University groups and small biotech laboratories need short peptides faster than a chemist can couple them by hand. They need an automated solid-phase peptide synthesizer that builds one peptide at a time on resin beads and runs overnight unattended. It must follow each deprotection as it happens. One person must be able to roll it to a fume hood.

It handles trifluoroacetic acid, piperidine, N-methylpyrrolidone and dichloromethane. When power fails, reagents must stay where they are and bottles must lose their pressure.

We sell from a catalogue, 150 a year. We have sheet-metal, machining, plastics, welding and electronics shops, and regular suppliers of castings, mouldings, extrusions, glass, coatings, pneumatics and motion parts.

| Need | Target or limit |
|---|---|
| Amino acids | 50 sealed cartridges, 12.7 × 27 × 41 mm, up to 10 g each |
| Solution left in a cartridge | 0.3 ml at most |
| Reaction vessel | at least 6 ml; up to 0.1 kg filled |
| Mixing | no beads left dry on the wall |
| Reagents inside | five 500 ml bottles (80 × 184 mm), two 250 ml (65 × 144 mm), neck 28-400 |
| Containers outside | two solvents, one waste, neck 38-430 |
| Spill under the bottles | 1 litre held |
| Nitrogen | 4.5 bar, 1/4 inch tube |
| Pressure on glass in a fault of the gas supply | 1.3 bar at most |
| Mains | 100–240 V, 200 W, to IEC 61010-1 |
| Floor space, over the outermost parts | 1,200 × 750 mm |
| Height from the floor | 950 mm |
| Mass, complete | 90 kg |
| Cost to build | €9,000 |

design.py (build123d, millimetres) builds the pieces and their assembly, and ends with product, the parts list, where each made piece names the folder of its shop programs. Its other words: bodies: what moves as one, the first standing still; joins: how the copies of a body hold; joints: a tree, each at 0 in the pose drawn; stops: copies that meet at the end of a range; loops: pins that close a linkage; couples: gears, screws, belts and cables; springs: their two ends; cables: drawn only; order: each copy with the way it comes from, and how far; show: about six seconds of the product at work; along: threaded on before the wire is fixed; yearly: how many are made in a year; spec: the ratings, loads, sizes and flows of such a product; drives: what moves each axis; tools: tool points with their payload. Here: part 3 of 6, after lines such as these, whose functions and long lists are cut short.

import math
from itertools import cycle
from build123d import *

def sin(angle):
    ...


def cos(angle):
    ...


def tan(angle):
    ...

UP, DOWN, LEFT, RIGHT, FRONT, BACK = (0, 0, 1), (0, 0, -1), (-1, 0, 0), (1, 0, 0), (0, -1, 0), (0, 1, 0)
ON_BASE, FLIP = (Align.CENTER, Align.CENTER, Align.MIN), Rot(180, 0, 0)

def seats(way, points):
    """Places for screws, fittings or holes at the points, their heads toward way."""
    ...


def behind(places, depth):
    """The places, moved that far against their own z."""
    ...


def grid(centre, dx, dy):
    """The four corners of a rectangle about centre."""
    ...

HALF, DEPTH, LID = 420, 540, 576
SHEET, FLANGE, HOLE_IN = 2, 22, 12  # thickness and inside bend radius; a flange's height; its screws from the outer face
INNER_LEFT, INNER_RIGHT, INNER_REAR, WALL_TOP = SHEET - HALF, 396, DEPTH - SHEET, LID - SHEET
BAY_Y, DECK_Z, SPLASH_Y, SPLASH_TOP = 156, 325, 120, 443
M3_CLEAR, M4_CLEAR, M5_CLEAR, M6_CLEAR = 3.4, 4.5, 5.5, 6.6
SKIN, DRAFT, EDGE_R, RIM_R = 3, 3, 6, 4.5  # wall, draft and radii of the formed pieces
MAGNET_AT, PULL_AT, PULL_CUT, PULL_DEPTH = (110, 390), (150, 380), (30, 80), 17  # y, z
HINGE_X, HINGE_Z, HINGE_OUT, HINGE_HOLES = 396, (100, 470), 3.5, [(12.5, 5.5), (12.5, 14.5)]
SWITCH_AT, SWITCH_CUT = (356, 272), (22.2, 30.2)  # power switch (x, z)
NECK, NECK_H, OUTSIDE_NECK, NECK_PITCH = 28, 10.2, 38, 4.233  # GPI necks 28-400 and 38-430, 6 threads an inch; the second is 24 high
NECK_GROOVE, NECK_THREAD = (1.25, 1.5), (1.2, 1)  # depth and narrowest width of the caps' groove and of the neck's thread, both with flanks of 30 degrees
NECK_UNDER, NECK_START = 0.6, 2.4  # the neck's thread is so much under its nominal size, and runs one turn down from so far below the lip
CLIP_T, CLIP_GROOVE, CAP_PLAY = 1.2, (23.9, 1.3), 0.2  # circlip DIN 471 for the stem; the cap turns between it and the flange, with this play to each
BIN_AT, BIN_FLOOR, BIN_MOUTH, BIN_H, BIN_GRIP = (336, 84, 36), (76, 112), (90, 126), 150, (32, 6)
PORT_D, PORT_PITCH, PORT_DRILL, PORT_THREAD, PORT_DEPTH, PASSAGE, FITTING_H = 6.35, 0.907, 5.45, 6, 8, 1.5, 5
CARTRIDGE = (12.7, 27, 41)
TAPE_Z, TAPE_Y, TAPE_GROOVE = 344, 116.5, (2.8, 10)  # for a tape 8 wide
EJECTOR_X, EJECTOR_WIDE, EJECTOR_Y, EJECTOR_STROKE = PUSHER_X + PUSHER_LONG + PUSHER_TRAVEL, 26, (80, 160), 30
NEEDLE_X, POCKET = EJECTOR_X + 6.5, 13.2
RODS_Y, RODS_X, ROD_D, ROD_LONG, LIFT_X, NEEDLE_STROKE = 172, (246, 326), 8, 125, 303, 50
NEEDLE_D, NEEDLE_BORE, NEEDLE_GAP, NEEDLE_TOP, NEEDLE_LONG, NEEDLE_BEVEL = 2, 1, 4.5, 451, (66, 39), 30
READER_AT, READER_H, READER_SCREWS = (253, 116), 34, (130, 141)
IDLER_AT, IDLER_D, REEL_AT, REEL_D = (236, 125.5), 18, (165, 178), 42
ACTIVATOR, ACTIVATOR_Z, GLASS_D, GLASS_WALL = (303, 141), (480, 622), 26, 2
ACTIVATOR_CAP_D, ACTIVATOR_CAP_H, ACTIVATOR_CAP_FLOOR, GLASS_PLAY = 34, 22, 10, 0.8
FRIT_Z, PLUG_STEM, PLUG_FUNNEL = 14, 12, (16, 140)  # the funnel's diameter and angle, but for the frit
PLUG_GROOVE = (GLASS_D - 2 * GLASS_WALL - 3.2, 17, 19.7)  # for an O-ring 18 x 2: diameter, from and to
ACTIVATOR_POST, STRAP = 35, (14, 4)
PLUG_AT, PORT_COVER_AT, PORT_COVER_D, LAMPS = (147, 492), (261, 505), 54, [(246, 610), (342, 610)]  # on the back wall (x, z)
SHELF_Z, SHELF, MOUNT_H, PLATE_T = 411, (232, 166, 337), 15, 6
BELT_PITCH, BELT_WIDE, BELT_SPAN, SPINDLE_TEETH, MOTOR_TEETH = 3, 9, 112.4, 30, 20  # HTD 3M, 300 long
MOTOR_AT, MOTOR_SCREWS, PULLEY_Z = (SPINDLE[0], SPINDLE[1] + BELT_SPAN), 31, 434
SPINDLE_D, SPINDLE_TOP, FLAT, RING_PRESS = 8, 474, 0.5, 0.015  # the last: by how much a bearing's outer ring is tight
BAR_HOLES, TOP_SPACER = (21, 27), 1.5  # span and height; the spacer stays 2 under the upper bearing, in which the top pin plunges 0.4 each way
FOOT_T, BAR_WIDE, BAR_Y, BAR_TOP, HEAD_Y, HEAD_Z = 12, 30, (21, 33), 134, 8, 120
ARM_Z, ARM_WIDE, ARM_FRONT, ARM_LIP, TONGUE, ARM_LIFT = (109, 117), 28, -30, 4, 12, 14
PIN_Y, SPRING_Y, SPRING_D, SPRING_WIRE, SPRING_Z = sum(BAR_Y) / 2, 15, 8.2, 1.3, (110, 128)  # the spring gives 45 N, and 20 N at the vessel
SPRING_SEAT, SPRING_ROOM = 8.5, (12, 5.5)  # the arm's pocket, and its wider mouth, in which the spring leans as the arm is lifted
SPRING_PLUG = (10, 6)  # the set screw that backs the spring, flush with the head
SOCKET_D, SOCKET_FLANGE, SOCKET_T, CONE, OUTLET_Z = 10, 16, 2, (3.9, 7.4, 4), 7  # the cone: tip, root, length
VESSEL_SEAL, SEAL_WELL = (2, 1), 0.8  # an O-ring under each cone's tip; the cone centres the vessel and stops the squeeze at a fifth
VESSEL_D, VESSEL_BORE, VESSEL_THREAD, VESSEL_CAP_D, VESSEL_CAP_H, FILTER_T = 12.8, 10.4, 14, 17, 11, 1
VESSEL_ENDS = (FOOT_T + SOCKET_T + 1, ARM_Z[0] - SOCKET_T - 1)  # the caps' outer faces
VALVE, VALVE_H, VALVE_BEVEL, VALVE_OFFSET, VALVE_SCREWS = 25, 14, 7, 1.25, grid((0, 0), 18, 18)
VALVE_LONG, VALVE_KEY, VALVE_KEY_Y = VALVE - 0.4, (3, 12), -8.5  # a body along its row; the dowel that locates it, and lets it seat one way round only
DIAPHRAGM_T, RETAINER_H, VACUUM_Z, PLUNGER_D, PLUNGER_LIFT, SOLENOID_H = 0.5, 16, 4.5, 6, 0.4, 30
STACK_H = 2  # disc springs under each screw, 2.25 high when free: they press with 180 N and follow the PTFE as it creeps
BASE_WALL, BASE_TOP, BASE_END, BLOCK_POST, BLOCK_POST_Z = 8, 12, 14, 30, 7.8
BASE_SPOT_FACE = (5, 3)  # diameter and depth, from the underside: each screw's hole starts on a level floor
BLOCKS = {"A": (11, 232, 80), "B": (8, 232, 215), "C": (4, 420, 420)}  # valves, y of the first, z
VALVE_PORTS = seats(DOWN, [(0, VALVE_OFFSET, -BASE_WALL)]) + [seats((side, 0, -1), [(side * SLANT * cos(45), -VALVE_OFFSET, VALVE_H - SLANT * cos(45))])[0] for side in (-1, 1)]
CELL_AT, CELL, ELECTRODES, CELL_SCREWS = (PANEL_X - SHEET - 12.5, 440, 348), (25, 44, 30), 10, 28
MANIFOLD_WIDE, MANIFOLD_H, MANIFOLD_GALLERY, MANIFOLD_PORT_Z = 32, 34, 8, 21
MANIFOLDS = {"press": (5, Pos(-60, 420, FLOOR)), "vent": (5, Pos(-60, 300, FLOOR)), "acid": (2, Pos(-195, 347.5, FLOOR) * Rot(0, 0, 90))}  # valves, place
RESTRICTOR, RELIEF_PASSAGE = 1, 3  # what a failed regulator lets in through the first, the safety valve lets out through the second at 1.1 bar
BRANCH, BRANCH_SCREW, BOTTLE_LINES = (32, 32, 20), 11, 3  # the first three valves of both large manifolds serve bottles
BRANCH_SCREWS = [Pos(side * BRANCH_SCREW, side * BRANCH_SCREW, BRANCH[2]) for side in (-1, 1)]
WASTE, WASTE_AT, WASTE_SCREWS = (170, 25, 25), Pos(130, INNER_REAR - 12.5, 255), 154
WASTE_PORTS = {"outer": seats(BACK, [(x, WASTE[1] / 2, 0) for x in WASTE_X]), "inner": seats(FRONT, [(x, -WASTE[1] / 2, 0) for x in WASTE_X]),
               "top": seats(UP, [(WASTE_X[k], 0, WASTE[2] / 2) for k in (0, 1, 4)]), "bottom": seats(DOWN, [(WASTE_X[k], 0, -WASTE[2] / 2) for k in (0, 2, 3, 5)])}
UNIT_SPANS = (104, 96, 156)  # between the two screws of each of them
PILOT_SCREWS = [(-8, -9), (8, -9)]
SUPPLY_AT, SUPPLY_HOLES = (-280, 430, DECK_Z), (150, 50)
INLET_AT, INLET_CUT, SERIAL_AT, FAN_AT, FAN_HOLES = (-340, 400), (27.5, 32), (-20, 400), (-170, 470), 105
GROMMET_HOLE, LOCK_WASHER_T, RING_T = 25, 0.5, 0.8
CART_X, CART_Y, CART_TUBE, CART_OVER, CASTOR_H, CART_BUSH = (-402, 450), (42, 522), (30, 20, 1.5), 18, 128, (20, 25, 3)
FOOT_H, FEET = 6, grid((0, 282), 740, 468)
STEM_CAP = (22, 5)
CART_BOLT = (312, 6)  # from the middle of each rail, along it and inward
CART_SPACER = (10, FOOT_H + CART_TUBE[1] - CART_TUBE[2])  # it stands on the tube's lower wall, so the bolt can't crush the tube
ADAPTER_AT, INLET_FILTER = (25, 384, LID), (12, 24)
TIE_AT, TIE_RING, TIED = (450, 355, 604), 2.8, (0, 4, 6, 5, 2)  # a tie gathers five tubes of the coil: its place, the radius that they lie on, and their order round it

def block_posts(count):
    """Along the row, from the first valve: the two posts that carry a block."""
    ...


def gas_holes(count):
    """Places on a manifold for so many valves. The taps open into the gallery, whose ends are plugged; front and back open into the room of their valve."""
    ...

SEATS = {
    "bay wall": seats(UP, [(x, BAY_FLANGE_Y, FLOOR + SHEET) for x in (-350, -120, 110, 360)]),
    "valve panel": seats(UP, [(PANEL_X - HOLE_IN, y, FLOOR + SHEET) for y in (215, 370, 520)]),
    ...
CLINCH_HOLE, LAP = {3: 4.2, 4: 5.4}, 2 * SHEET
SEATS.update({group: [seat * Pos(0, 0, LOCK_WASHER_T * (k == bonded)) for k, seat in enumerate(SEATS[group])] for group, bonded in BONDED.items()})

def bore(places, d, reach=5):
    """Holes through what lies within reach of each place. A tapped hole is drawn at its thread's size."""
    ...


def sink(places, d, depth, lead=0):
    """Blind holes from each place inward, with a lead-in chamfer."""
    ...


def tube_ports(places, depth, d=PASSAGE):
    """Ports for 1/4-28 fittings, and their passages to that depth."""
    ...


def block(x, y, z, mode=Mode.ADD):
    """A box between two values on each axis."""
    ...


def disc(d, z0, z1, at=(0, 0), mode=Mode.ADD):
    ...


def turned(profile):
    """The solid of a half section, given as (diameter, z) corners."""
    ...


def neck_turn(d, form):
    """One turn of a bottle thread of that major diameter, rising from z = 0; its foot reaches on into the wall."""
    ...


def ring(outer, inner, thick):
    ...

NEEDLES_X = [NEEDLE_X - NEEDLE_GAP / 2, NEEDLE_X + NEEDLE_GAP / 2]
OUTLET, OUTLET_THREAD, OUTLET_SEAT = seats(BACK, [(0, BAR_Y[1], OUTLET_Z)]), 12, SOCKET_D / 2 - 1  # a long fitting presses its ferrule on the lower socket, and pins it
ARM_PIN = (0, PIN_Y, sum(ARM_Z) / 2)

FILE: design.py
def make_holder_bar():
    with BuildPart() as bar:
        with BuildSketch(Plane.YZ):
            Polygon((BAR_Y[0], FOOT_T), (BAR_Y[1], FOOT_T), (BAR_Y[1], BAR_TOP), (HEAD_Y, BAR_TOP), (HEAD_Y, HEAD_Z + 2), (BAR_Y[0], HEAD_Z + 2), align=None)
        extrude(amount=BAR_WIDE / 2, both=True)
        with BuildSketch(Plane.XZ.offset(0.5 - BAR_Y[0])):  # the arm's tongue works in here
            with Locations((0, ARM_PIN[2])):
                RectangleRounded(TONGUE, 20, 2.2)
        extrude(amount=-BAR_Y[1], mode=Mode.SUBTRACT)
        bore(seats(RIGHT, [ARM_PIN]), 2.98, BAR_WIDE)
        sink([Pos(0, SPRING_Y, BAR_TOP)], SPRING_PLUG[0], BAR_TOP - HEAD_Z)
        sink([Pos(0, PIN_Y, BAR_TOP)], 5, BAR_TOP - HEAD_Z)
        sink(SEATS["foot"], 4, FOOT_T + 8)
        bore(seats(FRONT, [(side * BAR_HOLES[0] / 2, PIN_Y, BAR_HOLES[1]) for side in (-1, 1)]), 3, BAR_Y[1] - PIN_Y)
    return bar.part


def make_clamp_arm():
    half, tongue, shoulder = ARM_WIDE / 2, TONGUE / 2 - 0.2, BAR_Y[0] - 3
    with BuildPart() as arm:
        with BuildSketch(Plane.XY.offset(ARM_Z[0])):
            Polygon((-half, ARM_FRONT), (half, ARM_FRONT), (half, shoulder), (tongue, shoulder), (tongue, PIN_Y + 4), (-tongue, PIN_Y + 4), (-tongue, shoulder), (-half, shoulder), align=None)
            fillet([v for v in vertices() if v.Y == shoulder and abs(v.X) < half], 3)
        extrude(amount=ARM_Z[1] - ARM_Z[0] + 2)
        block((-half, half), (ARM_FRONT + ARM_LIP, BAR_Y[1]), (ARM_Z[1], ARM_Z[1] + 2), Mode.SUBTRACT)  # leaves a lip for the finger
        chamfer(arm.edges().group_by(Axis.Z)[-1].filter_by(Axis.X), ARM_LIP / 4)
        sink(seats(DOWN, [(0, 0, ARM_Z[0])]), SOCKET_D, ARM_Z[1] - ARM_Z[0])
        sink([Pos(0, SPRING_Y, ARM_Z[1])], SPRING_SEAT, ARM_Z[1] - SPRING_Z[0])
        sink([Pos(0, SPRING_Y, ARM_Z[1])], *SPRING_ROOM)
        bore(seats(RIGHT, [ARM_PIN]), 3.1, half)
    return arm.part


def make_clamp_spring():
    return ring(SPRING_D, SPRING_D - 2 * SPRING_WIRE, SPRING_Z[1] - SPRING_Z[0])


SOCKET_PASSAGE, SOCKET_OUTLET = 1.6, seats(BACK, [(0, OUTLET_SEAT, OUTLET_Z - FOOT_T)])[0]
LOWER_LONG, UPPER_LONG, SOCKET_RELIEF = 8.5, 12, (SOCKET_D - 1.4, 2)
CONE_TIP_Z = SOCKET_T + 1 - CONE[2]
WELL_Z = CONE_TIP_Z - SEAL_WELL
SOCKET_SEAT = [(SOCKET_FLANGE, 0), (SOCKET_FLANGE, SOCKET_T), (CONE[1] - (CONE[1] - CONE[0]) / CONE[2], SOCKET_T), (CONE[0], CONE_TIP_Z), (CONE[0], WELL_Z), (SOCKET_PASSAGE, WELL_Z)]  # for the vessel's cone and its O-ring
LOWER_SOCKET = [(0, -LOWER_LONG), (SOCKET_D - 1, -LOWER_LONG), (SOCKET_D + 0.08, 0.5 - LOWER_LONG), (SOCKET_D + 0.08, 0), *SOCKET_SEAT, (SOCKET_PASSAGE, OUTLET_Z - FOOT_T - 1), (0, OUTLET_Z - FOOT_T - 1)]
UPPER_SOCKET = [(SOCKET_PASSAGE, -UPPER_LONG), (SOCKET_D - 1, -UPPER_LONG), (SOCKET_D, 0.5 - UPPER_LONG), (SOCKET_D, -SOCKET_RELIEF[1]), (SOCKET_RELIEF[0], -SOCKET_RELIEF[1]), (SOCKET_RELIEF[0], 0), *SOCKET_SEAT]
UPPER_PORT = Pos(0, 0, -UPPER_LONG) * FLIP


def make_lower_socket():
    with BuildPart() as socket:
        add(turned(LOWER_SOCKET))
        sink(behind([SOCKET_OUTLET], -2), PORT_DRILL, 2)
        sink([SOCKET_OUTLET], SOCKET_PASSAGE, OUTLET_SEAT)
    return socket.part


def make_upper_socket():  # screwed into the arm, M10 x 1
    with BuildPart() as socket:
        add(turned(UPPER_SOCKET))
        tube_ports([UPPER_PORT], UPPER_LONG)
    return socket.part


CAP_FLOOR, CAP_THREAD, CAP_SUMP = 3, 5.5, (9, 2.2)  # the vessel cap's floor, the depth of its thread, and the room through which the whole filter drains
FILTER_D = 11.6  # the vessel's end pinches the filter's rim, and seals on the cap's solid shoulder round it
VESSEL_CAP = [(SOCKET_PASSAGE, -CONE[2]), (CONE[0], -CONE[2]), (CONE[1], 0), (VESSEL_CAP_D - 1, 0), (VESSEL_CAP_D, 0.5), (VESSEL_CAP_D, VESSEL_CAP_H), (VESSEL_THREAD, VESSEL_CAP_H), (VESSEL_THREAD, VESSEL_CAP_H - CAP_THREAD),
              (VESSEL_THREAD - 1, VESSEL_CAP_H - CAP_THREAD), (VESSEL_THREAD - 1, CAP_FLOOR + FILTER_T), (FILTER_D, CAP_FLOOR + FILTER_T), (FILTER_D, CAP_FLOOR), (CAP_SUMP[0], CAP_FLOOR), CAP_SUMP, (SOCKET_PASSAGE, CAP_SUMP[1])]
VESSEL_LONG = VESSEL_ENDS[1] - VESSEL_ENDS[0] - 2 * (CAP_FLOOR + FILTER_T)
VESSEL_NOSE, VESSEL_SCREWED = 2, 8  # from each end: the nose that clamps the filter, and the end of the thread
VESSEL_END = [(VESSEL_BORE, 0), (VESSEL_D, 0), (VESSEL_D, VESSEL_NOSE), (VESSEL_THREAD, VESSEL_NOSE + 0.6), (VESSEL_THREAD, VESSEL_SCREWED), (VESSEL_D, VESSEL_SCREWED)]
VESSEL = VESSEL_END + [(d, VESSEL_LONG - z) for d, z in VESSEL_END[::-1]]


def make_vessel_cap():
    return turned(VESSEL_CAP)


def make_reaction_vessel():
    return turned(VESSEL)


GLASS_BORE = GLASS_D + 0.4
ACTIVATOR_CAP = [(PLUG_STEM, 0), (ACTIVATOR_CAP_D - 4, 0), (ACTIVATOR_CAP_D, 2), (ACTIVATOR_CAP_D, ACTIVATOR_CAP_H), (GLASS_D + 1.4, ACTIVATOR_CAP_H), (GLASS_BORE, ACTIVATOR_CAP_H - 0.5),
                 (GLASS_BORE, ACTIVATOR_CAP_FLOOR), (PLUG_STEM, ACTIVATOR_CAP_FLOOR)]
PLUG_D, PLUG_TOP = GLASS_D - 2 * GLASS_WALL - 0.7, ACTIVATOR_CAP_FLOOR + FRIT_Z - 0.2
FUNNEL_Z = PLUG_TOP - (PLUG_FUNNEL[0] - SOCKET_PASSAGE) / 2 / tan(PLUG_FUNNEL[1] / 2)
ACTIVATOR_PLUG = [(SOCKET_PASSAGE, 0), (PLUG_STEM - 1, 0), (PLUG_STEM + 0.08, 0.5), (PLUG_STEM + 0.08, ACTIVATOR_CAP_FLOOR), (PLUG_D, ACTIVATOR_CAP_FLOOR), (PLUG_D, PLUG_GROOVE[1]), PLUG_GROOVE[:2], PLUG_GROOVE[::2],
                  (PLUG_D, PLUG_GROOVE[2]), (PLUG_D, PLUG_TOP - 0.5), (PLUG_D - 1, PLUG_TOP), (PLUG_FUNNEL[0], PLUG_TOP), (SOCKET_PASSAGE, FUNNEL_Z)]
ACTIVATOR_CAP_SEAT = seats(BACK, [(0, ACTIVATOR_CAP_D / 2, ACTIVATOR_CAP_FLOOR / 2)])[0]


def make_activator_cap():  # stays dry, and carries the gas's thrust to the strap
    with BuildPart() as cap:
        add(turned(ACTIVATOR_CAP))
        bore([ACTIVATOR_CAP_SEAT], 4, ACTIVATOR_CAP_D / 2)
    return cap.part


def make_activator_plug():  # seals in the glass and fills it up to the frit; its funnel drains to the port
    with BuildPart() as plug:
        add(turned(ACTIVATOR_PLUG))
        tube_ports([FLIP], PORT_DEPTH)
    return plug.part


def make_activator_strap():  # ties the caps together against the gas that drives them off the glass
    span = ACTIVATOR_Z[1] - ACTIVATOR_Z[0] - ACTIVATOR_CAP_FLOOR
    with BuildPart() as strap:
        with BuildSketch():
            SlotCenterToCenter(span, STRAP[0])
            with GridLocations(span, 0, 2, 1):
                Circle(M4_CLEAR / 2, mode=Mode.SUBTRACT)
        extrude(amount=STRAP[1])
    return strap.part


def make_port_cover():
    return ring(PORT_COVER_D, M3_CLEAR, 1)


# ---- Valve blocks
KEY_SEAT = seats(DOWN, [(0, VALVE_KEY_Y, -BASE_WALL)])[0]

def make_valve_body():
    """Two slanted passages meet at the seat and carry the common line; the upright one opens beside them."""
    half = VALVE / 2
    with BuildPart() as body:
        with BuildSketch(Plane.XZ):
            Polygon((VALVE_BEVEL - half, 0), (half - VALVE_BEVEL, 0), (half, VALVE_BEVEL), (half, VALVE_H), (-half, VALVE_H), (-half, VALVE_BEVEL), align=None)
        extrude(amount=VALVE_LONG / 2, both=True)
        sink(VALVE_PORTS, PASSAGE, VALVE_H + BASE_WALL + 2)
        sink([KEY_SEAT], VALVE_KEY[0] + 0.1, VALVE_KEY[1] + 1)
        bore([Pos(x, y) for x, y in VALVE_SCREWS], M3_CLEAR, VALVE_H)
    return body.part


def make_diaphragm():  # drawn flat: vacuum and pressure lift its middle with the plunger
    with BuildPart() as diaphragm:
        with BuildSketch():
            Rectangle(VALVE_LONG, VALVE_LONG)
            with Locations(*VALVE_SCREWS):
                Circle(1.6, mode=Mode.SUBTRACT)
        extrude(amount=DIAPHRAGM_T)
    return diaphragm.part


SEAL_GROOVE, RETAINER_BOSS, RETAINER_SINK = (9, 13, 1.2), 19, 3.2 + STACK_H  # for an O-ring 9 x 1.5; the boss lifts the coil over the screws' heads
VACUUM_ROOM, VACUUM_PORT = (8, RETAINER_H - 2.5), Location(Plane((VALVE / 2, 0, VACUUM_Z), x_dir=BACK, z_dir=RIGHT))  # round the plunger, over the diaphragm


def make_retainer():
    top = [Pos(0, 0, RETAINER_H)]
    with BuildPart() as retainer:
        Box(VALVE, VALVE_LONG, RETAINER_H - RETAINER_SINK, align=ON_BASE)
        disc(RETAINER_BOSS, 0, RETAINER_H)
        sink(top, 14, 7)
        sink(top, 13, 9)
        sink(top, *VACUUM_ROOM)
        sink(top, PLUNGER_D + 0.1, RETAINER_H)
        add(ring(SEAL_GROOVE[1], SEAL_GROOVE[0], SEAL_GROOVE[2]), mode=Mode.SUBTRACT)
        bore([Pos(x, y) for x, y in VALVE_SCREWS], M3_CLEAR, RETAINER_H)
        sink([VACUUM_PORT], 3, VALVE / 2)
    return retainer.part


def base_section():
    half, flat, corner = VALVE / 2 + 0.05, VALVE / 2 - VALVE_BEVEL, BASE_WALL * tan(22.5)
    right = [(flat, 0), (half, half - flat), (half, BASE_TOP), (VALVE / 2 + BASE_WALL, BASE_TOP), (VALVE / 2 + BASE_WALL, VALVE_BEVEL - corner), (flat + corner, -BASE_WALL)]
    return right + [(-x, z) for x, z in right[::-1]]


def base_ends(count):
    return -VALVE / 2 - BASE_END, VALVE * (count - 0.5) + BASE_END


def base_holes(count):
    """Places of the ports, of the valves' screws and of the posts."""
    row = [Pos(0, VALVE * k) for k in range(count)]
    return ([place * port for place in row for port in VALVE_PORTS], [place * Pos(x, y, BASE_TOP) for place in row for x, y in VALVE_SCREWS],
            seats(LEFT, [(-VALVE / 2 - BASE_WALL, y, BLOCK_POST_Z) for y in block_posts(count)]))


def valve_base(count):
    (start, end), (ports, screws, posts) = base_ends(count), base_holes(count)
    with BuildPart() as base:
        with BuildSketch(Plane.XZ.offset(-start)):
            Polygon(*base_section(), align=None)
        extrude(amount=end - start, dir=BACK)
        sink(ports, PORT_D, BASE_WALL + 0.01)
        sink(screws, 3, BASE_TOP + BASE_WALL + 1)
        sink([screw * FLIP for screw in behind(screws, BASE_TOP + BASE_WALL)], *BASE_SPOT_FACE)
        sink([Pos(0, VALVE * k) * KEY_SEAT for k in range(count)], VALVE_KEY[0] - 0.02, BASE_WALL + 1)
        sink(posts, 5, BASE_WALL + 3)
    return base.part


def make_valve_base_a():
    return valve_base(BLOCKS["A"][0])


def make_valve_base_b():
    return valve_base(BLOCKS["B"][0])


def make_valve_base_c():
    return valve_base(BLOCKS["C"][0])


GAS_THREAD, GAS_ROOM, GALLERY_PLUG = (10, 10), (9, 16), (8, 8)  # diameter and depth


def gas_manifold(count, feed, relief):
    """Each valve opens the gallery to the two ports beside it. Feed and relief name the ports of the regulator and of the safety valve."""
    holes, long = gas_holes(count), VALVE * (count + 1)
    passages = {feed: RESTRICTOR, relief: RELIEF_PASSAGE}
    with BuildPart() as manifold:
        Box(long, MANIFOLD_WIDE, MANIFOLD_H, align=ON_BASE)
        sink(holes["ends"], GALLERY_PLUG[0], GALLERY_PLUG[1] + 2)
        sink(holes["ends"][:1], GALLERY_PLUG[0] - 1, long)
        sink(holes["valves"], *GAS_THREAD)
        sink(holes["valves"], *GAS_ROOM)
        sink(holes["valves"], PASSAGE, MANIFOLD_H - MANIFOLD_GALLERY)
        for side in ("front", "back", "taps"):
            for k, port in enumerate(holes[side]):
                tube_ports([port], MANIFOLD_WIDE / 2, passages.get((side, k), PASSAGE))
        sink(holes["screws"], M4_CLEAR, MANIFOLD_H)
    return manifold.part


def make_gas_manifold():
    return gas_manifold(MANIFOLDS["press"][0], ("taps", 0), ("taps", 1))


def make_acid_manifold():  # its gallery is the acid bottle's; one valve lets gas in, the other vents it
    return gas_manifold(MANIFOLDS["acid"][0], ("back", 0), ("front", 0))


def make_waste_manifold():
    """Takes the lines of the outside bottles, the waste and the vent through the rear panel."""
    with BuildPart() as manifold:
        Box(*WASTE)
        tube_ports(WASTE_PORTS["outer"] + WASTE_PORTS["inner"], WASTE[1] / 2, 2)
        tube_ports(WASTE_PORTS["top"] + WASTE_PORTS["bottom"], WASTE[2] / 2)
        sink([WASTE_AT.inverse() * seat for seat in SEATS["waste"]], 4, SHEET + 12)
    return manifold.part


CELL_PORTS = seats(FRONT, [(0, -CELL[1] / 2, 0)]) + seats(BACK, [(0, CELL[1] / 2, 0)])
CELL_PINS = [Pos(0, side * ELECTRODES / 2, CELL[2] / 2) for side in (-1, 1)]


def make_cell_body():
    with BuildPart() as cell:
        Box(*CELL)
        tube_ports(CELL_PORTS, CELL[1] / 2)
        tube_ports(CELL_PINS, CELL[2] / 2)
        sink([Pos(CELL_AT).inverse() * seat for seat in SEATS["cell"]], 4, SHEET + 12)
    return cell.part


# ---- Cart
def box_tube(long):
    wide, high, wall = CART_TUBE
    with BuildPart() as tube:
        with BuildSketch(Plane.YZ):
            RectangleRounded(wide, high, 2 * wall)
            RectangleRounded(wide - 2 * wall, high - 2 * wall, wall, mode=Mode.SUBTRACT)
        extrude(amount=long / 2, both=True)
    return tube.part


CART_SPAN, CART_CROSS = CART_X[1] - CART_X[0], CART_Y[1] - CART_Y[0] - CART_TUBE[0]
CART_BUSH_PROFILE = [(12, -CART_BUSH[2]), (CART_BUSH[1], -CART_BUSH[2]), (CART_BUSH[1], 0), (CART_BUSH[0] - 0.2, 0), (CART_BUSH[0] - 0.2, CART_TUBE[1] - 0.5), (CART_BUSH[0] - 1.2, CART_TUBE[1]), (12, CART_TUBE[1])]


def make_cart_rail():
    with BuildPart() as rail:
        add(box_tube(CART_SPAN + 2 * CART_OVER))
        bore([Pos(side * CART_SPAN / 2, 0) for side in (-1, 1)], CART_BUSH[0], CART_TUBE[1])
        bore([Pos(*CART_BOLT)], M6_CLEAR, CART_TUBE[1])
        bore([Pos(*CART_BOLT, CART_TUBE[1] / 2)], CART_SPACER[0] + 0.2, 2 * CART_TUBE[2])
    return rail.part


def make_cart_tie():
    return box_tube(CART_CROSS)


def make_cart_bush():
    return turned(CART_BUSH_PROFILE)


# ---- Standard parts
def hexagon(across, z0, z1, mode=Mode.ADD):
    with BuildSketch(Plane.XY.offset(z0)) as outline:
        RegularPolygon(across / 2, 6, major_radius=False)
    extrude(outline.sketch, amount=z1 - z0, dir=UP, mode=mode)


def peg(places, d, long):
    """Round stubs that stand on each place."""
    with Locations(*places):
        Cylinder(d / 2, long, align=ON_BASE)


def shank(d, long):
    return [(0, -long), (0.8 * d, -long), (d, 0.1 * d - long), (d, 0)]


def make_button_screw(d, long):  # ISO 7380
    head, high = 1.9 * d, 0.55 * d
    with BuildPart() as screw:
        with BuildSketch(Plane.XZ):
            with BuildLine():
                Polyline((0.4 * d, high), (0, high), *[(across / 2, z) for across, z in shank(d, long)], (head / 2, 0), (head / 2, 0.15 * high))
                RadiusArc((head / 2, 0.15 * high), (0.4 * d, high), -1.2 * d)
            make_face()
        revolve(axis=Axis.Z)
        hexagon(0.62 * d, 0.4 * high, high, Mode.SUBTRACT)
    return screw.part


def make_cap_screw(d, long):  # ISO 4762
    head = 1.5 * d + 1
    with BuildPart() as screw:
        add(turned(shank(d, long) + [(head, 0), (head, 0.9 * d), (head - 0.2 * d, d), (0, d)]))
        hexagon(0.8 * d, 0.45 * d, d, Mode.SUBTRACT)
    return screw.part


def make_set_screw(d, long):  # ISO 4026
    with BuildPart() as screw:
        add(turned(shank(d, long) + [(0, 0)]))
        hexagon(d / 2, -0.4 * long, 0, Mode.SUBTRACT)
    return screw.part


SHOULDER_THREAD = {5: 8, 6: 9.5}


def make_shoulder_screw(d, long):
    top = long + d / 2 + 1.5
    with BuildPart() as screw:
        add(turned(shank(d - 1, SHOULDER_THREAD[d]) + [(d, 0), (d, long), (d + 4, long), (d + 4, top), (0, top)]))
        hexagon(d / 2, top - 0.4 * d, top, Mode.SUBTRACT)
    return screw.part


def make_nut(d, across, high):
    with BuildPart() as nut:
        hexagon(across, 0, high)
        disc(d, 0, high, mode=Mode.SUBTRACT)
    return nut.part


def make_circlip():  # DIN 471, sprung into its groove
    inner, lug, wide, gap = CLIP_GROOVE[0] / 2, 4.4, 4, 4.2
    eye = (gap + wide) / 2
    with BuildPart() as clip:
        with BuildSketch():
            with Locations((0, 0.6)):
                Circle(inner + 2.4)
            with Locations((0, -inner)):
                Rectangle(gap + 2 * wide, 2 * lug)
            Circle(inner + lug, mode=Mode.INTERSECT)
            Circle(inner, mode=Mode.SUBTRACT)
            Rectangle(gap, 2 * inner, align=(Align.CENTER, Align.MAX), mode=Mode.SUBTRACT)
            with Locations((-eye, -13.8), (eye, -13.8)):  # for the pliers
                Circle(1, mode=Mode.SUBTRACT)
        extrude(amount=CLIP_T)
    return clip.part


def make_clinch_nut(d):  # its body on z = 0, its shank down in the sheet
    across = 1.6 * d + 1.5
    return turned([(d, -0.9), (CLINCH_HOLE[d], -0.9), (CLINCH_HOLE[d], 0), (across, 0), (across, d / 2), (d, d / 2)])


def make_earth_stud():  # its flush head on z = 0
    return turned([(0, 0), (4, 0), (4, 11.5), (3.1, 12), (0, 12)])


def make_tape_pin():  # ISO 8746
    return turned(shank(2, 8) + [(3.5, 0), (3.5, 0.3), (2, 1.1), (0, 1.3)])


def make_standoff(d, across, long, stud, tapped):
    with BuildPart() as standoff:
        hexagon(across, 0, long)
        disc(d, -stud, 0)
        disc(d, long - tapped, long, mode=Mode.SUBTRACT)
    return standoff.part


def make_rod(d, long):
    return turned([(0, 0), (d - 0.6, 0), (d, 0.3), (d, long - 0.3), (d - 0.6, long), (0, long)])


def make_o_ring(inner, cord):
    with BuildPart() as seal:
        Torus((inner + cord) / 2, cord / 2)
    return seal.part


def make_spring_stack():  # three pairs of discs, back to back, as they sit
    third = STACK_H / 3
    return turned([(3.2, 0), (6, 0), (6, third - 0.05), (4, third), (6, third + 0.05), (6, STACK_H), (3.2, STACK_H), (3.2, 2 * third + 0.05), (5.2, 2 * third), (3.2, 2 * third - 0.05)])


def make_stem_cap():  # over a castor's stem, and low enough for the door to swing across it
    (d, high), rim, (room_d, room) = STEM_CAP, 1, (12.5, 2.5)
    with BuildPart() as cap:
        with BuildSketch(Plane.XZ):
            with BuildLine():
                Polyline((0, high), (0, room), (room_d / 2, room), (room_d / 2, 0), (d / 2, 0), (d / 2, rim))
                TangentArc((0, high), (d / 2, rim), tangent=(1, 0))
            make_face()
        revolve(axis=Axis.Z)
    return cap.part


def make_door_pull():  # its flange on z = 0; the fingers hook behind the lip
    wide, long = PULL_CUT
    with BuildPart() as pull:
        with BuildSketch():
            RectangleRounded(wide + 8, long + 8, 6)
        extrude(amount=1.5)
        with BuildSketch():
            RectangleRounded(wide - 0.4, long - 0.4, 3)
        extrude(amount=-PULL_DEPTH)
        snap_wedges(wide / 2, SHEET)
        block((1.7 - wide / 2, wide / 2 - 1.7), (2 - long / 2, long / 2 - 2), (1.5 - PULL_DEPTH, -1), Mode.SUBTRACT)
        block((8 - wide / 2, wide / 2 - 1.7), (2 - long / 2, long / 2 - 2), (-1, 1.5), Mode.SUBTRACT)
    return pull.part


def make_flanged_bush():
    return turned([(8.05, -8.5), (9.6, -8.5), (10, -7.9), (10, 0), (15, 0), (15, 1), (8.05, 1)])


def make_grommet():
    inner, outer = GROMMET_HOLE - 6, GROMMET_HOLE + 6
    with BuildPart() as grommet:
        add(turned([(inner, -SHEET - 2), (outer, -SHEET - 2), (outer, -SHEET), (GROMMET_HOLE, -SHEET), (GROMMET_HOLE, 0), (outer, 0), (outer, 2), (inner, 2)]))
        fillet(grommet.edges().filter_by(GeomType.CIRCLE).group_by(SortBy.RADIUS)[-1], 0.8)
    return grommet.part


def make_hole_plug():
    with BuildPart() as plug:
        add(turned([(13.5, -8), (15, -8), (16.8, -SKIN - 0.2), (15.8, -SKIN - 0.2), (15.8, 0), (20, 0), (20, 0.8), (15, 2), (5, 2.4), (3, 1.6), (0, 1.6), (0, 0), (13.5, 0)]))
        with PolarLocations(0, 3):
            Box(18, 2, 8, align=(Align.CENTER, Align.CENTER, Align.MAX), mode=Mode.SUBTRACT)
    return plug.part


def make_foot():
    return turned([(0, -FOOT_H), (16.8, -FOOT_H), (20, 0), (0, 0)])


def make_rubber_mount():
    return turned(shank(4, 10) + [(15, 0), (15, MOUNT_H)] + [(d, MOUNT_H - z) for d, z in shank(4, 10)[::-1]])


def make_door_magnet():
    long = HALF - INNER_RIGHT - 2 * SHEET
    return turned([(4, 0), (16, 0), (16, long), (0, long), (0, 8), (4, 8)])


def hinge_leaf(side):
    """Lift-off hinge 40 x 40, open flat on z = 0; side is 1 for the frame's leaf, below the joint, and -1 for the door's."""
    with BuildPart() as leaf:
        block((0, side * 20), (0, -side * 20), (0, 1.5))
        peg(seats((0, -side, 0), [(0, 0, HINGE_OUT)]), 2 * HINGE_OUT, 20)
        bore([Pos(side * x, -side * y) for x, y in HINGE_HOLES], M3_CLEAR)
        if side > 0:
            peg(seats(BACK, [(0, 0, HINGE_OUT)]), 4, 15)
        else:
            sink(seats(FRONT, [(0, 0, HINGE_OUT)]), 4.1, 20)
    return leaf.part


def make_frame_leaf():
    return hinge_leaf(1)


def make_door_leaf():
    return hinge_leaf(-1)


WHEEL_D, CASTOR_AXLE, CASTOR_HUB, FORK_T, FORK_TOP = 100, (36, 50 - CASTOR_H), 36, 2.5, -5


def make_castor_head():
    under = FORK_TOP - FORK_T - 0.1
    return turned([(0, under - 2), (17, under - 2), (17, under), (12, under), (12, FORK_TOP), (50, FORK_TOP), (50, -2), (46, 0), (12, 0), (12, 24), (10, 25), (0, 25)])


def make_castor_fork():
    axle = Plane((CASTOR_AXLE[0], 0, CASTOR_AXLE[1]), z_dir=BACK).location
    with BuildPart() as fork:
        with BuildSketch(Plane.XY.offset(FORK_TOP)):
            Circle(25)
            Rectangle(35, CASTOR_HUB + 2 * FORK_T)
            Circle(6.1, mode=Mode.SUBTRACT)
        extrude(amount=-FORK_T)
        with BuildSketch(*[Plane.XZ.offset(side * (CASTOR_HUB + FORK_T) / 2) for side in (-1, 1)]):
            with BuildLine():
                Polyline((CASTOR_AXLE[0] - 10, CASTOR_AXLE[1] - 4), (-17.5, FORK_TOP - 12), (-17.5, FORK_TOP), (17.5, FORK_TOP), (CASTOR_AXLE[0] + 10, CASTOR_AXLE[1] + 4))
                RadiusArc((CASTOR_AXLE[0] + 10, CASTOR_AXLE[1] + 4), (CASTOR_AXLE[0] - 10, CASTOR_AXLE[1] - 4), 10.8)
            make_face()
        extrude(amount=FORK_T / 2, both=True)
        with Locations(axle):
            Cylinder(4, CASTOR_HUB)
        peg([axle * Rot(turn, 0, 0) * Pos(0, 0, CASTOR_HUB / 2) for turn in (0, 180)], 13, FORK_T + 3)
        (x, z), side = CASTOR_AXLE, -CASTOR_HUB / 2 - FORK_T  # the side brake: a lever on the axle, with two pedals
        block((x - 28, x + 28), (side - 3, side - 1), (z - 5, z + 5))
        for end in (-1, 1):
            block((x + 14 * end, x + 28 * end), (side - 15, side - 1), (z + 3, z + 5))
    return fork.part


def make_castor_wheel():
    half = [(8.2, CASTOR_HUB / 2 - 0.2), (18, CASTOR_HUB / 2 - 0.2), (18, 8), (74, 8), (74, 16), (WHEEL_D, 16)]
    with BuildPart() as wheel:
        add(turned(half + [(d, -z) for d, z in half[::-1]]))
        fillet(wheel.edges().filter_by(GeomType.CIRCLE).group_by(SortBy.RADIUS)[-1], 6.4)
    return wheel.part


# ---- Bought drives
CYLINDER_CAP, CYLINDER_NOSE, CYLINDER_NUT_H, CYLINDER_THREAD = 12, 17, 2.8, (22, 38)  # ISO 6432: nose M16 x 1.5, rod M6; the rod's thread when it is in
LIFT_CYLINDER, EJECT_CYLINDER = (16, NEEDLE_STROKE, 102), (12, EJECTOR_STROKE, 75)  # bore, stroke, length behind the shoulder


def cylinder_ports(size):
    return seats(BACK, [(0, 10, z) for z in (-CYLINDER_CAP / 2, CYLINDER_CAP / 2 - size[2])])


def make_cylinder(size):
    inside, _, long = size
    barrel, front, rear = inside + 1.3, -CYLINDER_CAP, CYLINDER_CAP - long
    with BuildPart() as body:
        add(turned([(0, -long), (20, -long), (20, rear), (barrel, rear), (barrel, front), (20, front), (20, 0), (16, 0), (16, CYLINDER_NOSE - 1), (14, CYLINDER_NOSE), (6.2, CYLINDER_NOSE), (6.2, front), (inside, front), (inside, rear), (0, rear)]))
        block((-6, 6), (-8, 8), (-long - 15, -long))
        bore(seats(RIGHT, [(0, 0, -long - 8)]), 6, 6)
        sink(cylinder_ports(size), 5, 5)
    return body.part


def make_cylinder_rod(size):
    inside, stroke, long = size
    rear, front = CYLINDER_CAP - long, -CYLINDER_CAP - stroke
    return turned([(0, rear), (inside - 0.1, rear), (inside - 0.1, front), (6, front), (6, CYLINDER_THREAD[1] - 0.6), (4.8, CYLINDER_THREAD[1]), (0, CYLINDER_THREAD[1])])


REED_Z, REED_LONG = -36, 22


def make_reed_switch(size):
    """Strapped to the barrel where the piston stands when the rod is out; a second, turned end for end, where it stands when the rod is in."""
    barrel = size[0] + 1.3
    with BuildPart() as switch:
        disc(barrel + 1, REED_Z + 8, REED_Z + 14)
        block((-barrel / 2 - 5, -barrel / 2), (-3, 3), (REED_Z, REED_Z + REED_LONG))
        disc(barrel, REED_Z, 0, mode=Mode.SUBTRACT)
    return switch.part


ELBOW_MOUTH = seats(RIGHT, [(18.5, 0, 12)])[0]


def make_throttle_elbow():
    with BuildPart() as elbow:
        disc(5, -4, 0)
        hexagon(8, 0, 4)
        disc(10, 4, 17)
        peg([ELBOW_MOUTH * Pos(0, 0, -18.5)], 9, 18.5)
        sink([ELBOW_MOUTH], 4.2, 15)
        disc(2, -4, 12, mode=Mode.SUBTRACT)
    return elbow.part


CLEVIS_PIN_Z = 24


def make_clevis():  # DIN 71752 G6 x 12
    with BuildPart() as clevis:
        disc(10, 0, 9)
        block((-6, 6), (-6, 6), (9, 31))
        block((-6, 6), (-3, 3), (12, 31), Mode.SUBTRACT)
        disc(6, 0, 12, mode=Mode.SUBTRACT)
        bore(seats(BACK, [(0, 0, CLEVIS_PIN_Z)]), 6.05, 6)
    return clevis.part


def make_clevis_pin():
    return turned([(0, -15), (5, -15), (6, -14.5), (6, 0), (9, 0), (9, 1.5), (0, 1.5)])


EIGHTH = 3.2  # tube of 1/8 inch


def push_ins(places, tube=4):
    """Sockets for tube, whose mouths lie on the places."""
    peg(behind(places, 10), 9, 10)
    sink(places, tube + 0.2, 9)


PILOT_OUTLETS, PILOT_INLET, PILOT_LEAD = seats(BACK, [(side * 9.5, 21, 9) for side in (-1, 1)]), seats(FRONT, [(0, -21, 9)])[0], seats(UP, [(56, 0, 18)])[0]


def make_pilot_valve():
    with BuildPart() as valve:
        block((-30, 30), (-13.5, 13.5), (0, 18))
        block((-35, 68), (-12, 12), (0.5, 18))
        push_ins(PILOT_OUTLETS + [PILOT_INLET])
        peg(seats(FRONT, [(side * 18, -13.5, 9) for side in (-1, 1)]), 8, 6)  # silencers
        bore([Pos(x, y) for x, y in PILOT_SCREWS], M3_CLEAR, 18)
    return valve.part


def make_reader():
    with BuildPart() as reader:
        block((-6, 6), (0, 30), (0, READER_H))
        sink(seats(FRONT, [(0, 0, 18)]), 8, 1)  # its window
        bore([Pos(0, y - READER_AT[1]) for y in READER_SCREWS], M3_CLEAR, READER_H)
    return reader.part


REEL_Z = (TAPE_Z - DECK_Z - 6, TAPE_Z - DECK_Z + 6)


def make_reel_post():
    low, top = REEL_Z
    return turned(shank(6, 10) + [(16, 0), (16, low), (8, low), (8, top + 0.2), (12, top + 0.2), (12, top + 2), (0, top + 2)])


def make_reel_drum():
    low, top = REEL_Z
    return turned([(8.1, low), (REEL_D + 4, low), (REEL_D + 4, low + 1.5), (REEL_D, low + 1.5), (REEL_D, top - 1.5), (REEL_D + 4, top - 1.5), (REEL_D + 4, top), (8.1, top)])


MOTOR_LONG, MOTOR_SHAFT = 41, (6, 29)


def make_motor():
    with BuildPart() as motor:
        block((-21, 21), (-21, 21), (-MOTOR_LONG, 0))
        chamfer(motor.edges().filter_by(Axis.Z), 3)
        disc(22, 0, 2)
        disc(MOTOR_SHAFT[0] + 0.1, -20, 2, mode=Mode.SUBTRACT)
        disc(20.2, -34, -6, mode=Mode.SUBTRACT)
        sink([Pos(x, y) for x, y in grid((0, 0), MOTOR_SCREWS, MOTOR_SCREWS)], 3, 5)
    return motor.part


def make_motor_shaft():
    d, long = MOTOR_SHAFT
    with BuildPart() as shaft:
        add(turned([(0, -34), (20, -34), (20, -6), (d, -6), (d, long - 0.5), (d - 1, long), (0, long)]))
        block((-d, FLAT - d / 2), (-d, d), (6, long), Mode.SUBTRACT)
    return shaft.part


PULLEY_HUB, PULLEY_RIM, PULLEY_FACE, PITCH_LINE = 7.5, 1.2, 10.3, 0.38
BELT_Z = PULLEY_Z + PULLEY_HUB + PULLEY_RIM + PULLEY_FACE / 2
PULLEY_SCREW = seats(LEFT, [(0, 0, PULLEY_HUB / 2)])[0]


def pitch_radius(teeth):
    return teeth * BELT_PITCH / (2 * math.pi)


def make_pulley(teeth, inside, hub, screw):  # HTD 3M
    tip, rim = pitch_radius(teeth) - PITCH_LINE, PULLEY_HUB + PULLEY_RIM
    with BuildPart() as pulley:
        with BuildSketch(Plane.XY.offset(rim)):
            Circle(tip)
            with PolarLocations(tip - 0.3, teeth):
                Circle(0.95, mode=Mode.SUBTRACT)
        extrude(amount=PULLEY_FACE)
        disc(hub, 0, PULLEY_HUB)
        for z in (PULLEY_HUB, rim + PULLEY_FACE):
            disc(2 * tip + 4.4, z, z + PULLEY_RIM)
        bore([Pos()], inside, 25)
        sink([PULLEY_SCREW * Pos(0, 0, hub / 2)], screw, hub / 2)
    return pulley.part


def make_belt():
    big, small = pitch_radius(SPINDLE_TEETH), pitch_radius(MOTOR_TEETH)
    lean = math.degrees(math.asin((big - small) / BELT_SPAN))
    with BuildPart() as belt:
        with BuildSketch():
            for out, mode in ((0.8, Mode.ADD), (-PITCH_LINE, Mode.SUBTRACT)):
                a, b = (((big + out) * cos(lean), (big + out) * sin(lean)), ((small + out) * cos(lean), BELT_SPAN + (small + out) * sin(lean)))
                with BuildLine():
                    Line(a, b)
                    ThreePointArc(b, (0, BELT_SPAN + small + out), (-b[0], b[1]))
                    Line((-b[0], b[1]), (-a[0], a[1]))
                    ThreePointArc((-a[0], a[1]), (0, -big - out), a)
                make_face(mode=mode)
        extrude(amount=BELT_WIDE / 2, both=True)
    return belt.part


BALL_D, BALL_WIDE = 12.7, 9


def make_rod_end():  # the ball's bore along z, the stud toward +y
    with BuildPart() as eye:
        disc(20, -3.4, 3.4)
        peg(seats(BACK, [(0, 8, 0)]), 6, 28)
        Sphere(BALL_D / 2, mode=Mode.SUBTRACT)
    return eye.part


def make_rod_end_ball():  # the top pin slides in it unoiled; its tilt is drawn as play in the bore
    with BuildPart() as ball:
        Sphere(BALL_D / 2)
        Box(BALL_D + 1, BALL_D + 1, BALL_WIDE, mode=Mode.INTERSECT)
        bore([Pos()], 6.2)
    return ball.part


PLUNGER_LONG, SOLENOID_NOSE = 32, 6.5


def make_solenoid():  # its shoulder on z = 0
    top = PLUNGER_LONG + PLUNGER_LIFT - RETAINER_H
    return turned([(PLUNGER_D + 0.1, -SOLENOID_NOSE), (14, -SOLENOID_NOSE), (14, 0), (23, 0), (23, SOLENOID_H - 1), (21, SOLENOID_H), (0, SOLENOID_H), (0, top), (PLUNGER_D + 0.1, top)])


def make_plunger():
    return make_rod(PLUNGER_D, PLUNGER_LONG)


FITTING = [(5, -PORT_DEPTH), (5, -PORT_THREAD), (PORT_D, -PORT_THREAD), (PORT_D, 1), (7.9, 1), (7.9, FITTING_H)]  # the ferrule bears, not the head


def make_fitting(inside):
    return turned([(inside, -PORT_DEPTH), *FITTING, (inside, FITTING_H)])


def make_long_fitting():
    tip, thread_end = OUTLET_SEAT - BAR_Y[1], 2 - OUTLET_THREAD
    return turned([(1.7, tip), (5, tip), (5, thread_end), (PORT_D, thread_end), *FITTING[3:], (1.7, FITTING_H)])


ELECTRODE_H = 9


def make_electrode():
    return turned([(0, -CELL[2] / 2), (1, -CELL[2] / 2), (1, -PORT_DEPTH), *FITTING, (2, FITTING_H), (2, ELECTRODE_H), (0, ELECTRODE_H)])


def make_safety_valve():
    return turned([(RELIEF_PASSAGE, -PORT_DEPTH), *FITTING[:4], (12, 1), (12, 18), (0, 18), (0, 0), (RELIEF_PASSAGE, 0)])


CHECK_H = 20


def make_check_valve():  # an inlet check lets gas pass from its tube into its port, a vent check the other way
    return turned([(1.7, -PORT_DEPTH), *FITTING[:4], (9, 1), (9, CHECK_H - FITTING_H), (7.9, CHECK_H - FITTING_H), (7.9, CHECK_H), (1.7, CHECK_H)])


BRANCH_PORTS = [seats((x, y, 0), [(x * BRANCH[0] / 2, y * BRANCH[1] / 2, BRANCH[2] / 2)])[0] for x, y, _ in (LEFT, FRONT, RIGHT, BACK)] + [Pos(0, 0, BRANCH[2])]
TEE_PORTS = BRANCH_PORTS[::2]


def make_gas_branch(ports):
    with BuildPart() as branch:
        Box(*BRANCH, align=ON_BASE)
        tube_ports(ports[:-1], BRANCH[0] / 2)
        tube_ports(ports[-1:], BRANCH[2] / 2)
        sink(BRANCH_SCREWS, M3_CLEAR, BRANCH[2])
    return branch.part


def make_inlet_filter():  # at the end of a solvent's tube; its nut's mouth on z = 0
    d, long = INLET_FILTER
    return turned([(EIGHTH + 0.1, 0), (8, 0), (8, -7), (d, -7), (d, -long), (0, -long), (0, -10), (EIGHTH + 0.1, -10)])


def make_cable_tie():  # drawn tight round tubes that run along y
    r = TIE_RING + EIGHTH / 2
    with BuildPart() as tie:
        Cylinder(r + 1, 2.5, rotation=(90, 0, 0))
        block((1, 5.5), (-2.2, 2.2), (r - 1, r + 3))
        block((5.5, 30), (-1.25, 1.25), (r + 0.5, r + 1.5))
        Cylinder(r, 5, rotation=(90, 0, 0), mode=Mode.SUBTRACT)
    return tie.part


TEE_BARBS = seats(LEFT, [(-8, 0, 3.5)]) + seats(RIGHT, [(8, 0, 3.5)])


def make_vacuum_tee():
    with BuildPart() as tee:
        disc(3, -4.5, 0)
        disc(5.5, 0, 7)
        peg(behind(TEE_BARBS[1:], 16), 2.2, 16)
        sink(TEE_BARBS[1:], 1.2, 16)
        disc(1.1, -4.5, 3.5, mode=Mode.SUBTRACT)
    return tee.part


def make_port_plug():
    return turned([(0, -PORT_DEPTH), *FITTING, (0, FITTING_H)])


def make_gallery_plug():  # DIN 908
    with BuildPart() as plug:
        add(turned(shank(*GALLERY_PLUG) + [(12, 0), (12, 3), (0, 3)]))
        hexagon(4, -2, 3, Mode.SUBTRACT)
    return plug.part


def make_bottle(size):
    """Its lip on z = 0."""
    (d, high), neck, wall = size, 18, 2.5
    with BuildPart() as bottle:
        with BuildSketch(Plane.XZ):
            for inset, mode in ((0, Mode.ADD), (wall, Mode.SUBTRACT)):
                r, throat, shoulder = d / 2 - inset, (NECK - NECK_UNDER) / 2 - NECK_THREAD[0] - 1.2 * inset, -neck - (d - NECK) / 2
                with BuildLine():
                    Polyline((throat, -neck - inset), (throat, 0), (0, 0), (0, inset - high), (d / 2 - 8, inset - high))
                    RadiusArc((d / 2 - 8, inset - high), (r, 8 - high), inset - 8)
                    side = Line((r, 8 - high), (r, shoulder))
                    TangentArc(side @ 1, (throat, -neck - inset), tangent=(0, 1))
                make_face(mode=mode)
        revolve(axis=Axis.Z)
        add(neck_turn(NECK - NECK_UNDER, NECK_THREAD).moved(Pos(0, 0, -NECK_START - NECK_PITCH)))
        add(ring(NECK + 1.5, NECK - 4, 2).moved(Pos(0, 0, -NECK_H - 2)))  # the bead under the thread
    return bottle.part


def make_bin():
    wall, rim = 1.5, 8
    with BuildPart() as tub:
        for inset, mode in ((0, Mode.ADD), (wall, Mode.SUBTRACT)):
            for z, (wide, deep) in ((inset, BIN_FLOOR), (BIN_H, BIN_MOUTH)):
                with BuildSketch(Plane.XY.offset(z)):
                    RectangleRounded(wide - 2 * inset, deep - 2 * inset, 10 - inset)
            loft(mode=mode)
            if not inset:
                with BuildSketch(Plane.XY.offset(BIN_H)):
                    RectangleRounded(BIN_MOUTH[0] + 4, BIN_MOUTH[1] + 4, 12)
                extrude(amount=-rim)
                with BuildSketch(Plane.XY.offset(BIN_H)):  # the grip
                    with Locations((0, -BIN_MOUTH[1] / 2 - 2)):
                        SlotOverall(BIN_GRIP[0], 2 * BIN_GRIP[1])
                extrude(amount=-2 * wall)
    return tub.part


def make_cartridge():
    """A flat flask with a round neck, its septum pierced; its floor falls to a valley under the needles."""
    thick, wide, high = CARTRIDGE
    with BuildPart() as flask:
        with BuildSketch():
            SlotOverall(wide, thick, rotation=90)
        extrude(amount=high - 10)
        disc(10, high - 10, high - 5)
        disc(thick, high - 5, high)
        with BuildSketch(Plane.XY.offset(1.5)):
            SlotOverall(wide - 2, thick - 2, rotation=90)
        extrude(amount=high - 12.5, mode=Mode.SUBTRACT)
        with BuildSketch(Plane.YZ):
            Polygon((0, 1.5), (0, 0), (wide / 2, 0), (wide / 2, 1.5 + wide / 2 * tan(30)), align=None)
            mirror(about=Plane.YZ)
        extrude(amount=thick / 2, both=True)
        with BuildSketch():
            SlotOverall(wide, thick, rotation=90)
        extrude(amount=high, mode=Mode.INTERSECT)
        disc(8, high - 12, high - 2, mode=Mode.SUBTRACT)
        sink([Pos(x - NEEDLE_X, 0, high) for x in NEEDLES_X], NEEDLE_D + 0.2, 3)
    return flask.part


GLASS_LONG = ACTIVATOR_Z[1] - ACTIVATOR_Z[0] - 2 * (ACTIVATOR_CAP_FLOOR + GLASS_PLAY)


def make_activator_glass():
    return ring(GLASS_D, GLASS_D - 2 * GLASS_WALL, GLASS_LONG)


def make_frit():
    return turned([(0, 0), (GLASS_D - 2 * GLASS_WALL, 0), (GLASS_D - 2 * GLASS_WALL, 3), (0, 3)])


def make_vessel_filter():
    return turned([(0, 0), (FILTER_D - 0.1, 0), (FILTER_D - 0.1, FILTER_T), (0, FILTER_T)])


LINE_FILTER = (-18, 24)  # its two ends


def make_line_filter():
    left, right = LINE_FILTER
    return turned([(1.7, left), (8, left), (8, -12), (12, -12), (12, 0), (18, 0), (18, right - 6), (8, right - 6), (8, right), (1.7, right)])


GAS_VALVE_H = 32


def make_gas_valve():
    d, long = GAS_THREAD
    return turned([(0, -GAS_ROOM[1]), (4, -GAS_ROOM[1]), (4, -long), (d, -long), (d, 0), (22, 0), (22, GAS_VALVE_H - 1), (20, GAS_VALVE_H), (0, GAS_VALVE_H)])


INLET_ENDS = (-80, 18)  # along x from the wall's outer face


def make_gas_inlet():
    """Bulkhead union with a check valve and a 1/4 inch compression end; it points to +z."""
    out, inside = -INLET_ENDS[0], -INLET_ENDS[1]
    with BuildPart() as inlet:
        disc(12, inside, 0)
        disc(6.35, 0, 60)
        for across, z0, z1 in ((16, 0, 6), (14, 32, 42), (16, 50, 64)):
            hexagon(across, z0, z1)
        disc(10, 42, 50)
        disc(18, 64, out)
        disc(4.2, inside, out, mode=Mode.SUBTRACT)
    return inlet.part


REGULATOR_PORTS = {"in": seats(RIGHT, [(28, 0, -25)])[0], "out": seats(DOWN, [(-10, 0, -53)])[0], "gauge": seats(LEFT, [(-28, 0, -25)])[0]}


def make_regulator():
    """Its shoulder on z = 0; bonnet and knob pass through the panel."""
    with BuildPart() as regulator:
        block((-20, 20), (-20, 20), (-45, 0))
        chamfer(regulator.edges().filter_by(Axis.Z), 5)
        disc(20, 0, 12)
        disc(18, 12, 34)
        push_ins([REGULATOR_PORTS["in"], REGULATOR_PORTS["gauge"]])
        push_ins([REGULATOR_PORTS["out"]], EIGHTH)
    return regulator.part


def make_gauge():
    with BuildPart() as gauge:
        add(turned([(0, -10), (9.73, -10), (9.73, 0), (12, 0), (12, 8), (37, 8), (37, 28), (39, 28), (39, 34), (34, 34), (34, 30), (0, 30)]))
        hexagon(14, 0, 8)
        block((-0.5, 0.5), (-4, 14), (30, 31))
    return gauge.part


GAUGE_SOCKET_LONG = 24


def make_gauge_socket():
    with BuildPart() as socket:
        hexagon(14, 0, 14)
        push_ins([Pos(0, 0, GAUGE_SOCKET_LONG)])
        disc(9.73, 0, 10, mode=Mode.SUBTRACT)
    return socket.part


def foot_plate(wide, span):
    """The flange of a unit that is screwed to the base."""
    block((-wide / 2, wide / 2), (-span / 2 - 6, span / 2 + 6), (0, SHEET))
    bore([Pos(0, side * span / 2) for side in (-1, 1)], M4_CLEAR)


DISTRIBUTOR_PORTS, RELIEF_SEAT = seats(UP, [(0, 15 * k, 35) for k in range(-2, 3)]), seats(RIGHT, [(12.5, 0, 14)])[0]

def make_distributor():
    with BuildPart() as distributor:
        foot_plate(25, UNIT_SPANS[0])
        block((-12.5, 12.5), (-45, 45), (0, 27))
        push_ins(DISTRIBUTOR_PORTS)
        sink([RELIEF_SEAT], 9.73, 9)
    return distributor.part


def make_relief_valve():
    with BuildPart() as valve:
        disc(9.73, -8, 0)
        hexagon(14, 0, 8)
        disc(13, 8, 34)
    return valve.part


PUMP_PORT, PUMP_LEAD = seats(BACK, [(0, 43, 45)])[0], seats(LEFT, [(-62, 0, 25)])[0]


def make_vacuum_pump():
    with BuildPart() as pump:
        foot_plate(50, UNIT_SPANS[1])
        block((-22, 22), (-35, 35), (0, 58))
        peg(seats(LEFT, [(-22, 0, 25)]), 36, 40)
        push_ins([PUMP_PORT], EIGHTH)
    return pump.part


RESERVOIR_PORTS, SWITCH_SEAT = seats(FRONT, [(x, -73, 40) for x in (-14, 0, 14)]), Pos(0, 0, 66)


def make_reservoir():
    with BuildPart() as tank:
        foot_plate(40, UNIT_SPANS[2])
        peg(seats(BACK, [(0, -65, 31)]), 60, 130)
        disc(16, 55, SWITCH_SEAT.position.Z)
        sink(seats(BACK, [(0, 63, 31)]), 56, 126)
        push_ins(RESERVOIR_PORTS, EIGHTH)
        sink([SWITCH_SEAT], 9.73, 12)
    return tank.part


VACUUM_SWITCH_H = 36


def make_vacuum_switch():
    with BuildPart() as switch:
        disc(9.73, -8, 0)
        hexagon(14, 0, 6)
        disc(26, 6, VACUUM_SWITCH_H)
    return switch.part


SUPPLY_TERMINALS = seats(RIGHT, [(105.5, 9.5 * k - 49.75, 12) for k in range(9)])  # L, N, earth, three for 0 V, three for 24 V
TERMINAL_BLOCK, TERMINAL_COVER_T = ((90.5, 105.5), (-55, 31.5), (0, 24)), 1.5


def make_terminal_cover():  # clipped over the screws; the wires enter through notches in its skirt
    ((rear, front), (left, right), (_, top)), wall = TERMINAL_BLOCK, TERMINAL_COVER_T
    with BuildPart() as cover:
        block((rear, front + wall), (left - wall, right + wall), (2, top + wall))
        block(*TERMINAL_BLOCK, Mode.SUBTRACT)
        for x, y, z in [terminal.position for terminal in SUPPLY_TERMINALS]:
            block((x, x + wall), (y - 2, y + 2), (0, z + 2), Mode.SUBTRACT)
    return cover.part


def make_power_supply():
    with BuildPart() as supply:
        block((-107.5, 90.5), (-57.5, 57.5), (0, 30))
        block(*TERMINAL_BLOCK)
        sink(SUPPLY_TERMINALS, 4, 3)
        with Locations((-8.5, 0, 30)):
            with GridLocations(14, 0, 13, 1):
                Box(5, 95, 2, mode=Mode.SUBTRACT)
        sink(seats(DOWN, [(x, y, 0) for x, y in grid((0, 0), *SUPPLY_HOLES)]), 4, 4)
    return supply.part


INLET_TABS = seats(DOWN, [(-7, 3, -32), (7, 3, -32), (0, 7, -32)])  # live behind the fuse, neutral, earth


def snap_wedges(half, panel_t):
    with BuildSketch(Plane.XZ) as wedges:
        Polygon((half - 0.5, -panel_t - 0.1), (half + 0.6, -panel_t - 0.1), (half - 0.5, -panel_t - 7), align=None)
        mirror(about=Plane.YZ)
    extrude(wedges.sketch, amount=4, both=True)


def make_mains_inlet():  # IEC 60320 C14
    with BuildPart() as inlet:
        block((-15.5, 15.5), (-18, 18), (0, 3))
        with BuildSketch():
            RectangleRounded(INLET_CUT[0] - 0.4, INLET_CUT[1] - 0.4, 2.3)
        extrude(amount=-24)
        with BuildSketch(Plane.XY.offset(3)):
            Polygon((-12.3, -3.3), (12.3, -3.3), (12.3, 8.3), (7.3, 13.3), (-7.3, 13.3), (-12.3, 8.3), align=None)
        extrude(amount=-16.5, mode=Mode.SUBTRACT)
        for x, y, z in [tab.position for tab in INLET_TABS]:
            block((x - 1, x + 1), (y - 2, y + 2), (-14, 1.5))
            block((x - 0.4, x + 0.4), (y - 3.15, y + 3.15), (z, -24))
        block((-12, 12), (-14, -6), (3, 3.5))  # fuse drawer
        snap_wedges(INLET_CUT[0] / 2, SHEET)
    return inlet.part


SWITCH_TABS, ROCKER_PIVOT, ROCKER_TILT = seats(DOWN, [(x, y, -26) for x in (0, 10) for y in (-5.5, 5.5)]), 1.1, 8


def make_switch_housing():
    wide, long = SWITCH_CUT
    with BuildPart() as housing:
        block((-16, 16), (-12.5, 12.5), (0, 2.2))
        block((0.15 - long / 2, long / 2 - 0.15), (0.15 - wide / 2, wide / 2 - 0.15), (-17, 0))
        snap_wedges(long / 2, SHEET)
        block((-14, 14), (-10.25, 10.25), (-5.7, 3), Mode.SUBTRACT)
        bore(seats(BACK, [(0, 0, ROCKER_PIVOT)]), 1.3, 10.7)
        for x, y, z in [tab.position for tab in SWITCH_TABS]:
            block((x - 0.4, x + 0.4), (y - 3.15, y + 3.15), (z, -17))
    return housing.part


def make_boot(cut, tabs):  # stretched over the back of the switch or of the inlet; it covers the live tabs
    (long, wide), end = (round(0.935 * side, 1) for side in cut), tabs[0].position.Z - 10
    with BuildPart() as boot:
        block((-long / 2 - 2, long / 2 + 2), (-wide / 2 - 2, wide / 2 + 2), (end, -10))
        block((-long / 2, long / 2), (-wide / 2, wide / 2), (end + 1.5, -10), Mode.SUBTRACT)
        bore(tabs, 3, 11)
    return boot.part


def make_rocker():  # about its pivot
    with BuildPart() as rocker:
        with BuildSketch(Plane.XZ):
            Polygon((0, 1.4), (13.3, 3.3), (13.3, -2), (-13.3, -2), (-13.3, 3.3), align=None)
        extrude(amount=10.1, both=True)
        with Locations(Rot(90, 0, 0)):
            Cylinder(0.6, 21.3)
    return rocker.part


FAN_SIDE, FAN_T, GUARD_T = 120, 25, 8


def make_fan_frame():
    with BuildPart() as frame:
        with BuildSketch():
            RectangleRounded(FAN_SIDE, FAN_SIDE, 6)
            Circle(57.8, mode=Mode.SUBTRACT)
            with GridLocations(FAN_HOLES, FAN_HOLES, 2, 2):
                Circle(2.15, mode=Mode.SUBTRACT)
        extrude(amount=FAN_T)
        with BuildSketch():
            Circle(21)
            Rectangle(FAN_SIDE, 4)
            Rectangle(4, FAN_SIDE)
        extrude(amount=3.4)
        disc(4, 0, 15)
    return frame.part


def make_fan_rotor():
    with BuildPart() as rotor:
        disc(42, 3.8, FAN_T - 0.5)
        with Locations(*[Rot(0, 0, 360 * k / 7) * Pos(36, 0, 14) * Rot(35, 0, 0) for k in range(7)]):
            Box(36, 26, 1.2)
        disc(4, 0, 15, mode=Mode.SUBTRACT)
    return rotor.part
